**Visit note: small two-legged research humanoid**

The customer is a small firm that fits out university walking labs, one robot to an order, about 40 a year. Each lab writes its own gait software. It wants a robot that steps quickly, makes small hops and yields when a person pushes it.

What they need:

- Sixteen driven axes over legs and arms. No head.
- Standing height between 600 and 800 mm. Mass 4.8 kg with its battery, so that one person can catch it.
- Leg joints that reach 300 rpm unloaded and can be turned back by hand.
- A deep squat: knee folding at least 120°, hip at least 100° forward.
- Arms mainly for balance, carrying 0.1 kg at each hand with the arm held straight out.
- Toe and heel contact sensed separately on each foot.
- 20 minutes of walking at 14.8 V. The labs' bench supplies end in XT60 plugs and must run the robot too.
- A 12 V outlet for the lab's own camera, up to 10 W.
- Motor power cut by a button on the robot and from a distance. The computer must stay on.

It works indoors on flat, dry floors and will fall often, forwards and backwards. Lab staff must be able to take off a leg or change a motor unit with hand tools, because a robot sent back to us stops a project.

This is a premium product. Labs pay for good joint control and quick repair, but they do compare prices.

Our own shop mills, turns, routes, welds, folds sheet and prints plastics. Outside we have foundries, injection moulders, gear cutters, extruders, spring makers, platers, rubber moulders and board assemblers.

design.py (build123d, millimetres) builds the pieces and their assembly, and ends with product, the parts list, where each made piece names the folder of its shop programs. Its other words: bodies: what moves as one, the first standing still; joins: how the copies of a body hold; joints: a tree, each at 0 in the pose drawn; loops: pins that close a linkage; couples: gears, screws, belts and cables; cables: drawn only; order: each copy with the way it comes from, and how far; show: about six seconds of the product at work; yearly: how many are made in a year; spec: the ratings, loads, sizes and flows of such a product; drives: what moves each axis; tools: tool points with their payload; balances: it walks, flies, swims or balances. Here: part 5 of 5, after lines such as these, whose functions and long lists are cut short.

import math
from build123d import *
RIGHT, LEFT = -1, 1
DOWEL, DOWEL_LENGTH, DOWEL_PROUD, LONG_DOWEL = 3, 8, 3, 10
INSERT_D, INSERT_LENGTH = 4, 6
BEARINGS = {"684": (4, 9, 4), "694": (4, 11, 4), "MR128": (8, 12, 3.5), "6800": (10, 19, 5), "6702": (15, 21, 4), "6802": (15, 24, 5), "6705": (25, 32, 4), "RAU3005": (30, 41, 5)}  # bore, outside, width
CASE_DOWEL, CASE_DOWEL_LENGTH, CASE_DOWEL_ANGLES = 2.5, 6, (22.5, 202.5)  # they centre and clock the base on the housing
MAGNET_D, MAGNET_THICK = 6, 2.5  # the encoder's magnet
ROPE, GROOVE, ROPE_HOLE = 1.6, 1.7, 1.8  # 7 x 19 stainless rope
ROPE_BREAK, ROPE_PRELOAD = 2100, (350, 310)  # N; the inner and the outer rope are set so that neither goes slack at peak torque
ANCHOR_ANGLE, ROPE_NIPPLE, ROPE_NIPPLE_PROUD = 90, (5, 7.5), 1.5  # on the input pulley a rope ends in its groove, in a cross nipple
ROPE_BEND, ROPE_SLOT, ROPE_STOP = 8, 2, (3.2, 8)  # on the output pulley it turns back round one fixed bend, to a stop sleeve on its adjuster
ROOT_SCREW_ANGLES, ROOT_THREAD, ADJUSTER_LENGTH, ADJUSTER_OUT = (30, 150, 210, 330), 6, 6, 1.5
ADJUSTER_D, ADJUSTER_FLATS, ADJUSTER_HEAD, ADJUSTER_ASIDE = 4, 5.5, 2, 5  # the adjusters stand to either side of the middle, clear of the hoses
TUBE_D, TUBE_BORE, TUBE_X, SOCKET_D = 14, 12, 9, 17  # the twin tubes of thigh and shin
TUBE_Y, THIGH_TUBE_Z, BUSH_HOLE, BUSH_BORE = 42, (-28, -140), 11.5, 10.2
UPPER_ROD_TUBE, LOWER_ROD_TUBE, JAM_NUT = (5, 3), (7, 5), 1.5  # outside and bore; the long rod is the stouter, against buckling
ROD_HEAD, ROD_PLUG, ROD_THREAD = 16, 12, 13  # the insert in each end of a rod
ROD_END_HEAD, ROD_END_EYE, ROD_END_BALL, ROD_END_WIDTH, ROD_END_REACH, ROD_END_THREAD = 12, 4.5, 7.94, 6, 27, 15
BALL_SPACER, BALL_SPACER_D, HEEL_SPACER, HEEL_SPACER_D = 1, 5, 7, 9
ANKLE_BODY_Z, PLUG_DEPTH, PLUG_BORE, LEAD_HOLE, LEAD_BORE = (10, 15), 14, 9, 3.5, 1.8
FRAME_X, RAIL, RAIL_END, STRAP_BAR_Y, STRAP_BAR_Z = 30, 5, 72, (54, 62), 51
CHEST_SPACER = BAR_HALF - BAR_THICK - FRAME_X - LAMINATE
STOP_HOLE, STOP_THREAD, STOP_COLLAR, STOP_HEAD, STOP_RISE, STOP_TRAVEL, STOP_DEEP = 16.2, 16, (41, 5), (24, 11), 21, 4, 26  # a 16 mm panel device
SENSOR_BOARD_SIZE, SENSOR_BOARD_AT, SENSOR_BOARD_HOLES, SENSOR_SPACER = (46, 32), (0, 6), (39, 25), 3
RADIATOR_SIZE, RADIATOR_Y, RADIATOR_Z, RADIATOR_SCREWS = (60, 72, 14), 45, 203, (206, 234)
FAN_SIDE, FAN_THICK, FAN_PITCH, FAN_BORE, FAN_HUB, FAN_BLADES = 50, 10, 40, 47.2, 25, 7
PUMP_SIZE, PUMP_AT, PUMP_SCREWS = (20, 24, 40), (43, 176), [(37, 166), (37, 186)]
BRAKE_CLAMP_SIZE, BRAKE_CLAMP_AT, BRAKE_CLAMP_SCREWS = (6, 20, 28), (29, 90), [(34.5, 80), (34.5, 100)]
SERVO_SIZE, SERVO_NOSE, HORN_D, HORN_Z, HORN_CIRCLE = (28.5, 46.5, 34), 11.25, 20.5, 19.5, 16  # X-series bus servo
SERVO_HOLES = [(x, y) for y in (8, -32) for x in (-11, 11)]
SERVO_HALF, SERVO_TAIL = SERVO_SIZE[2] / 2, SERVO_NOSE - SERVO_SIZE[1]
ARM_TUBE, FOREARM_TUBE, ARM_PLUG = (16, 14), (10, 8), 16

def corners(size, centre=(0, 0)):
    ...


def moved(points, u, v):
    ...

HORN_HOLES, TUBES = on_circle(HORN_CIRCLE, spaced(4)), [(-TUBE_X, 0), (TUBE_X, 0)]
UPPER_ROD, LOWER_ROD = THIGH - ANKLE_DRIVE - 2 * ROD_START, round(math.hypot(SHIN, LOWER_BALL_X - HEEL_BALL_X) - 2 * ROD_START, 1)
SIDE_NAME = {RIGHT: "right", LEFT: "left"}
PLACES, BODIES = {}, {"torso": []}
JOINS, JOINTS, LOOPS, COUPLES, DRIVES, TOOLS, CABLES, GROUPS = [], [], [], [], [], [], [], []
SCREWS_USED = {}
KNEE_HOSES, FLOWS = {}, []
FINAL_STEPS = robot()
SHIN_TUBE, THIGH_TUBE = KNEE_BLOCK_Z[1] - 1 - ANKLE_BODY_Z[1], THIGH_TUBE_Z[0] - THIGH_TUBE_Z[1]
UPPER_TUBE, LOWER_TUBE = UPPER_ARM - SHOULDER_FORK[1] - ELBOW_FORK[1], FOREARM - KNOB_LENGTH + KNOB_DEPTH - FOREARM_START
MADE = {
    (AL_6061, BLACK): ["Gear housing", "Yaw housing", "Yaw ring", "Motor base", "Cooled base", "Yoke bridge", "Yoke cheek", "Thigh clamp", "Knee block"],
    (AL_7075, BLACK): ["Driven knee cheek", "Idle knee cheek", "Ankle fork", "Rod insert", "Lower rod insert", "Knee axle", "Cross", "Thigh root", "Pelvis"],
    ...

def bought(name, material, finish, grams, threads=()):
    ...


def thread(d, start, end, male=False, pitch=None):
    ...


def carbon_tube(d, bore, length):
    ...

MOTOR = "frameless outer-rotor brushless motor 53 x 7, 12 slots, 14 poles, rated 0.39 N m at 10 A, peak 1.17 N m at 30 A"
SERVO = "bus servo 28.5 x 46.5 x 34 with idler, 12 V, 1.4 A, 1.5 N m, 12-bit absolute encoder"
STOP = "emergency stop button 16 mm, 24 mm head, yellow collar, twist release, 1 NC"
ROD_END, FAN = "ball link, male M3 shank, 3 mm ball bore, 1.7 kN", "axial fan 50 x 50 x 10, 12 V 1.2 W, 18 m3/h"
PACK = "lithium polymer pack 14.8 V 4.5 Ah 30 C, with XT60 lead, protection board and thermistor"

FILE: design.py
BEARING_GRAMS = {"684": 1.0, "694": 1.7, "MR128": 1.0, "6800": 5.4, "6702": 3.3, "6802": 7.4, "6705": 7.0, "RAU3005": 21}
ON_ROPE = f"swaged on a {ROPE} mm 7 x 19 wire rope of {ROPE_BREAK / 1000} kN, holds 2 kN"
DRIVE_POLES = "XT30 power contacts and 4 signal poles, 20 A, 40 A peak"
BOUGHT = {
    "Stator": bought(MOTOR, "laminated silicon steel, copper", "copper", 56),
    "Magnet ring": bought(MOTOR, "steel ring with neodymium magnets", "nickel", 25),
    "Encoder magnet": {"bought": f"MAGNET {MAGNET_D}x{MAGNET_THICK}"},
    "Drive socket": bought(f"keyed right-angle board socket, {DRIVE_POLES}", "PA6", "black plastic", 1.6),
    "Drive plug": bought(f"keyed cable plug, {DRIVE_POLES}", "PA6", "black plastic", 1.6),
    "Drive tee": bought(f"keyed cable plug with a through splice in its boot, {DRIVE_POLES}", "PA6", "black plastic", 2.6),
    "Gap pad": bought("thermal gap pad 24 x 8 x 0.5, 6 W/m K, insulating, tacky", "silicone", "grey rubber", 0.3),
    "Hose clip": bought("reusable spring band clip for a 4.5 mm hose", "stainless steel", "stainless steel", 0.3),
    "Rope nipple": bought(f"cross nipple {ROPE_NIPPLE[0]} x {ROPE_NIPPLE[1]}, {ON_ROPE}", "stainless steel", "stainless steel", 1.1),
    "Rope stop": bought(f"stop sleeve {ROPE_STOP[0]} x {ROPE_STOP[1]}, {ON_ROPE}", "stainless steel", "stainless steel", 0.4),
    "Knee bumper": bought("self-adhesive polyurethane bumper 8 x 4 x 2, 90 Shore A", "polyurethane rubber", "black rubber", 0.08),
    "Lead plug": bought("keyed in-line plug and socket, 4 poles, 1 A", "PA6", "black plastic", 0.5),
    "Stop plug": bought("keyed in-line plug and socket, 2 poles, XT30", "PA6", "#ecc66a plastic", 2),
    "Outlet": bought("XT60 keyed outlet with shrouded contacts", "PA6", "#e8861a plastic", 4),
    "Brake clamp": bought("shunt regulator for braking motors, set to 17.5 V, 1.5 ohm, 200 W peak, 9 W mean", "FR4, aluminium", "black plastic", 7,
                          [thread(3, (0, y, z), (-BRAKE_CLAMP_SIZE[0], y, z)) for y, z in moved(BRAKE_CLAMP_SCREWS, -BRAKE_CLAMP_AT[0], -BRAKE_CLAMP_AT[1])]),
    "Thigh tie": bought("cable tie 2.5 x 100, nylon, 80 N, black", "PA66", "black plastic", 0.2) | {"flexible": True},
    "Dowel 3x10": {"bought": f"ISO2338 {DOWEL}x{LONG_DOWEL}"},
    "Dowel 2.5x6": {"bought": f"ISO2338 {CASE_DOWEL}x{CASE_DOWEL_LENGTH}"},
    "Hose nipple": bought("barbed hose nipple 3 mm, to bond in", "stainless steel", "stainless steel", 0.4),
    "Cable adjuster": bought(f"slotted cable adjuster M{ADJUSTER_D} x {ADJUSTER_LENGTH}, with locking patch", "stainless steel", "stainless steel", 0.7, [thread(ADJUSTER_D, (0, 0, 0), (0, 0, -ADJUSTER_LENGTH), True)]),
    "Rod end body": bought(ROD_END, "zinc steel", "blackened steel", 3, [thread(3, (0, 0, -ROD_END_REACH), (0, 0, ROD_END_THREAD - ROD_END_REACH), True)]),
    "Rod end ball": bought(ROD_END, "bearing steel", "chrome", 1.5),
    "Ball spacer": bought(f"spacer sleeve 3.2 x {BALL_SPACER_D} x {BALL_SPACER}", "stainless steel", "stainless steel", 0.1),
    "Heel spacer": bought(f"spacer sleeve 3.2 x {HEEL_SPACER_D} x {HEEL_SPACER}", "stainless steel", "stainless steel", 3),
    "Ankle bush": bought("flanged plain bush 4 x 5.5 x 4, flange 9.5, plastic", "filled pa6 with solid lubricant", "dark grey plastic", 0.12),
    "Ankle pin": bought("hardened dowel pin 4 m6 x 16, steel, ISO 8734", "hardened steel, 60 HRC", "ground steel", 1.58),
    "Dowel 3x8": {"bought": f"ISO2338 {DOWEL}x{DOWEL_LENGTH}"},
    "Jam nut M3": {"bought": "ISO4035 M3", "finish": "blackened steel"},
    "Clinch nut M3": {"bought": "CLINCH M3"},
    "Insert M3": {"bought": f"INSERT M3x{INSERT_LENGTH}"},
    "Thigh tube": carbon_tube(TUBE_D, TUBE_BORE, THIGH_TUBE),
    "Shin tube": carbon_tube(TUBE_D, TUBE_BORE, SHIN_TUBE),
    "Upper rod tube": carbon_tube(*UPPER_ROD_TUBE, UPPER_ROD - 2 * ROD_HEAD),
    "Lower rod tube": carbon_tube(*LOWER_ROD_TUBE, LOWER_ROD - 2 * ROD_HEAD),
    "Upper arm tube": carbon_tube(*ARM_TUBE, UPPER_TUBE),
    "Forearm tube": carbon_tube(*FOREARM_TUBE, LOWER_TUBE),
    "Foot switch": bought("sealed tact switch 6 x 6 x 4.3, 12 V 50 mA, with leads", "PA6", "black plastic", 0.3),
    "Servo case": bought(SERVO, "PC-ABS", "#17181a plastic", 52, [thread(2.5, (x, y, end * SERVO_HALF), (x, y, end * (SERVO_HALF - 5))) for x, y in SERVO_HOLES for end in (-1, 1)]),
    "Servo horn": bought(SERVO, "aluminium", "#17181a plastic", 5, [thread(2, (x, y, HORN_Z), (x, y, SERVO_HALF + 0.1)) for x, y in HORN_HOLES] + [thread(3, (0, 0, -HORN_Z), (0, 0, 7 - HORN_Z))]),
    "Computer": bought("single-board computer 82 x 58, 8 GB, wireless, 12 V 12 W, with heat sink", "FR4, aluminium", "black plastic", 55),
    "Radiator": bought("coolant radiator 60 x 72 x 14, 3 mm barbs, bleed screw", "aluminium", "black paint", 48,
                       [thread(3, (x, y, RADIATOR_SIZE[2]), (x, y, RADIATOR_SIZE[2] - 7)) for x, y in corners((FAN_PITCH, FAN_PITCH))]
                       + [thread(3, (end * FRAME_X, z - RADIATOR_Z, RADIATOR_SIZE[2] / 2), (end * (FRAME_X - 7), z - RADIATOR_Z, RADIATOR_SIZE[2] / 2)) for z in RADIATOR_SCREWS for end in (-1, 1)]),
    "Fan frame": bought(FAN, "PBT", "black plastic", 13.9),
    "Fan rotor": bought(FAN, "PBT", "dark grey plastic", 9.6),
    "Pump": bought("coolant pump with 10 ml tank, 12 V 2.5 W, 0.4 l/min at 0.3 bar", "PPS", "black plastic", 36, [thread(3, (0, y, z), (-7, y, z)) for y, z in moved(PUMP_SCREWS, -PUMP_AT[0], -PUMP_AT[1])]),
    "Stop receiver": bought("wireless stop receiver 12 V 0.2 W, 1 contact that opens when the signal is lost, in a set with its hand-held sender", "ABS", "black plastic", 8),
    "Stop button body": bought(STOP, "PA6", "#f2c40f plastic", 12, [thread(STOP_THREAD, (0, 0, -9.5), (0, 0, -0.5), True, 1)]),
    "Stop button head": bought(STOP, "PA6", "#e0293a plastic", 4),
    "Stop button nut": bought(STOP, "PA6", "grey plastic", 1.5, [thread(STOP_THREAD, (0, 0, -4), (0, 0, 0), False, 1)]),
    "Battery": bought(PACK, "pouch cells", "#2a2b2e plastic", 414),
    "Pack plug": bought("XT60 keyed plug, 60 A", "PA6", "#e8861a plastic", 4),
    "Splitter": bought("potted three-way loom splice for 1.5 mm2, 40 A peak", "PA6", "#5c2019 plastic", 2.5),
    "Tie mount": bought("adhesive cable tie mount with 4 mm peg", "PA6", "black plastic", 0.2),
    "Loom bush": bought(f"nylon cable bush for a hole of {BUSH_HOLE}", "PA6", "black plastic", 0.1),
    "Lead bush": bought(f"nylon cable bush for a hole of {LEAD_HOLE}", "PA6", "black plastic", 0.04),
    "Loom tie": bought("cable tie 2.5 x 100, nylon, 80 N", "PA66", "black plastic", 0.1) | {"flexible": True},
    "Battery strap": bought("hook-and-loop strap 22 mm", "webbing", "#d9d21e fabric", 4) | {"flexible": True},
    "Handle": bought("polyester webbing handle 20 x 1.5 with stiffened, punched ends, holds 500 N", "webbing", "#d9d21e fabric", 8),
    "XT60 socket": bought("XT60 keyed socket, 60 A", "PA6", "#e8861a plastic", 4),
    "Cross spacer": bought(f"aluminium round spacer M3 x {2 * FRAME_X}, threaded, outside 6", "aluminium", "aluminium", 3.6, [thread(3, (0, 0, 0), (0, 0, 2 * FRAME_X))]),
    "Chest spacer": bought(f"aluminium round spacer M3 x {CHEST_SPACER:g}, plain, outside 6", "aluminium", "aluminium", 0.6),
    "Board spacer": bought(f"nylon spacer sleeve 2.7 x 5 x {SENSOR_SPACER}", "PA6", "white plastic", 0.05),
    **{f"Bearing {size} {ring} ring": bought(f"{'slim crossed roller' if size == 'RAU3005' else 'shielded ball'} bearing {size}, {bore} x {d} x {width}", "bearing steel", "ground steel", round(share * BEARING_GRAMS[size], 2))
       for size, (bore, d, width) in BEARINGS.items() for ring, share in (("outer", 0.68), ("inner", 0.32))},
    **{piece: entry for piece, (entry, *_) in SCREWS_USED.items()},
}


def pose(seconds, **angles):
    return {"move": {f"{SIDE_NAME[side]} {joint.replace('_', ' ')}": turn for joint, turns in angles.items() for side, turn in zip((RIGHT, LEFT), turns)}, "seconds": seconds}


product = {
    "name": "Kid-size research humanoid",
    "yearly": 40,
    "balances": True,
    "pieces": {**{piece: {"folder": piece.lower().replace(" ", "_"), "material": material, "finish": finish} for (material, finish), pieces in MADE.items() for piece in pieces}, **BOUGHT},
    "bodies": BODIES,
    "joins": JOINS,
    "joints": JOINTS,
    "loops": LOOPS,
    "couples": COUPLES,
    "drives": DRIVES,
    "tools": TOOLS,
    # Rails   14.8 V pack (135 A) > XT60 > 40 A fuse > power board. This is the only inlet: a bench supply is plugged in in the pack's place.
    #         Drives 14.8 V, 9 A walking: switched by four FETs, which the stop button and the wireless stop hold on in series; then a 20 A fuse for each leg.
    #         A motor's 30 A is phase current: at stall it takes 10 A of the rail. In a jump the controller holds each leg to 40 A for 0.15 s, which fuses, plugs and loom bear.
    #         The brake clamp burns what the motors give back above 17.5 V (200 W), if no pack takes it; each drive also reads the rail, and stops feeding back at 18 V.
    #         Servos 12 V, 5 A: step-down converter on the switched rail, so the stop cuts the arms too; an 8 A plug an arm.
    #         All six take 2.8 A at their rated torque; the converter limits its current if more than three stall.
    #         Logic 12 V, 3 A: step-down converter on the unswitched rail, for computer (1 A), pump (0.2 A), fan (0.1 A) and receiver,
    #         and through a resetting fuse each for the outlet on the stop box (1 A, for a camera) and the drive boards' standby supply (0.3 A).
    #         5 V, 0.1 A from the computer's USB for the sensor board; 3.3 V from a regulator on each board.
    # Loads   Each leg motor (30 A peak, 10 A for 15 s): three half-bridges on its own drive board, three phase leads.
    #         Each leg encoder: on that board, over the rotor's magnet. The standby supply keeps it counting turns through a stop. No brakes.
    #         Drive boards: one sleeved loom a leg (2 x 1.5 mm2, an RS-485 pair and the standby core): yaw, splitter, both hips, knee, ankle.
    #         Arm servos (1.4 A stalled, encoder inside): one four-core bus an arm, from the power board.
    #         Toe and heel switches: a two-core lead each, with a plug in the thigh, to the sensor board, which holds the inertial unit and reads the cells.
    #         Stop button: two leads to the FETs' gate. Receiver, fan, pump, computer, outlet, brake clamp: a plug each on the power board.
    "cables": CABLES,
    "order": GROUPS + FINAL_STEPS,
    "show": [
        pose(0.9, hip_pitch=(38, -8), knee=(45, -10), ankle=(-10, 0), shoulder_pitch=(-35, 40), elbow=(0, 25)),
        pose(0.7, hip_pitch=(22, -14), knee=(-22, -12), ankle=(-30, 4), shoulder_pitch=(-25, 30), elbow=(0, 15)),
        pose(0.9, hip_pitch=(-8, 38), knee=(-10, 45), ankle=(0, -10), shoulder_pitch=(40, -35), elbow=(40, -15)),
        pose(0.7, hip_pitch=(-14, 22), knee=(-12, -22), ankle=(4, -30), shoulder_pitch=(30, -25), elbow=(25, -15)),
        pose(1.1, hip_yaw=(-10, 20), hip_roll=(0, 25), hip_pitch=(0, 12), knee=(0, 25), ankle=(0, 10), shoulder_pitch=(0, 0), shoulder_roll=(60, 65), elbow=(0, 0)),
        pose(0.8, hip_yaw=(0, 0), hip_roll=(0, 0), hip_pitch=(0, 0), knee=(0, 0), ankle=(0, 0), shoulder_pitch=(95, 0), shoulder_roll=(10, 10), elbow=(60, 0)),
        pose(0.9, shoulder_pitch=(0, 0), shoulder_roll=(0, 0), elbow=(0, 0)),
    ],
    "spec": {"grams": 4800, "volts": 14.8, "run_hours": 0.33, "flows": FLOWS},
}
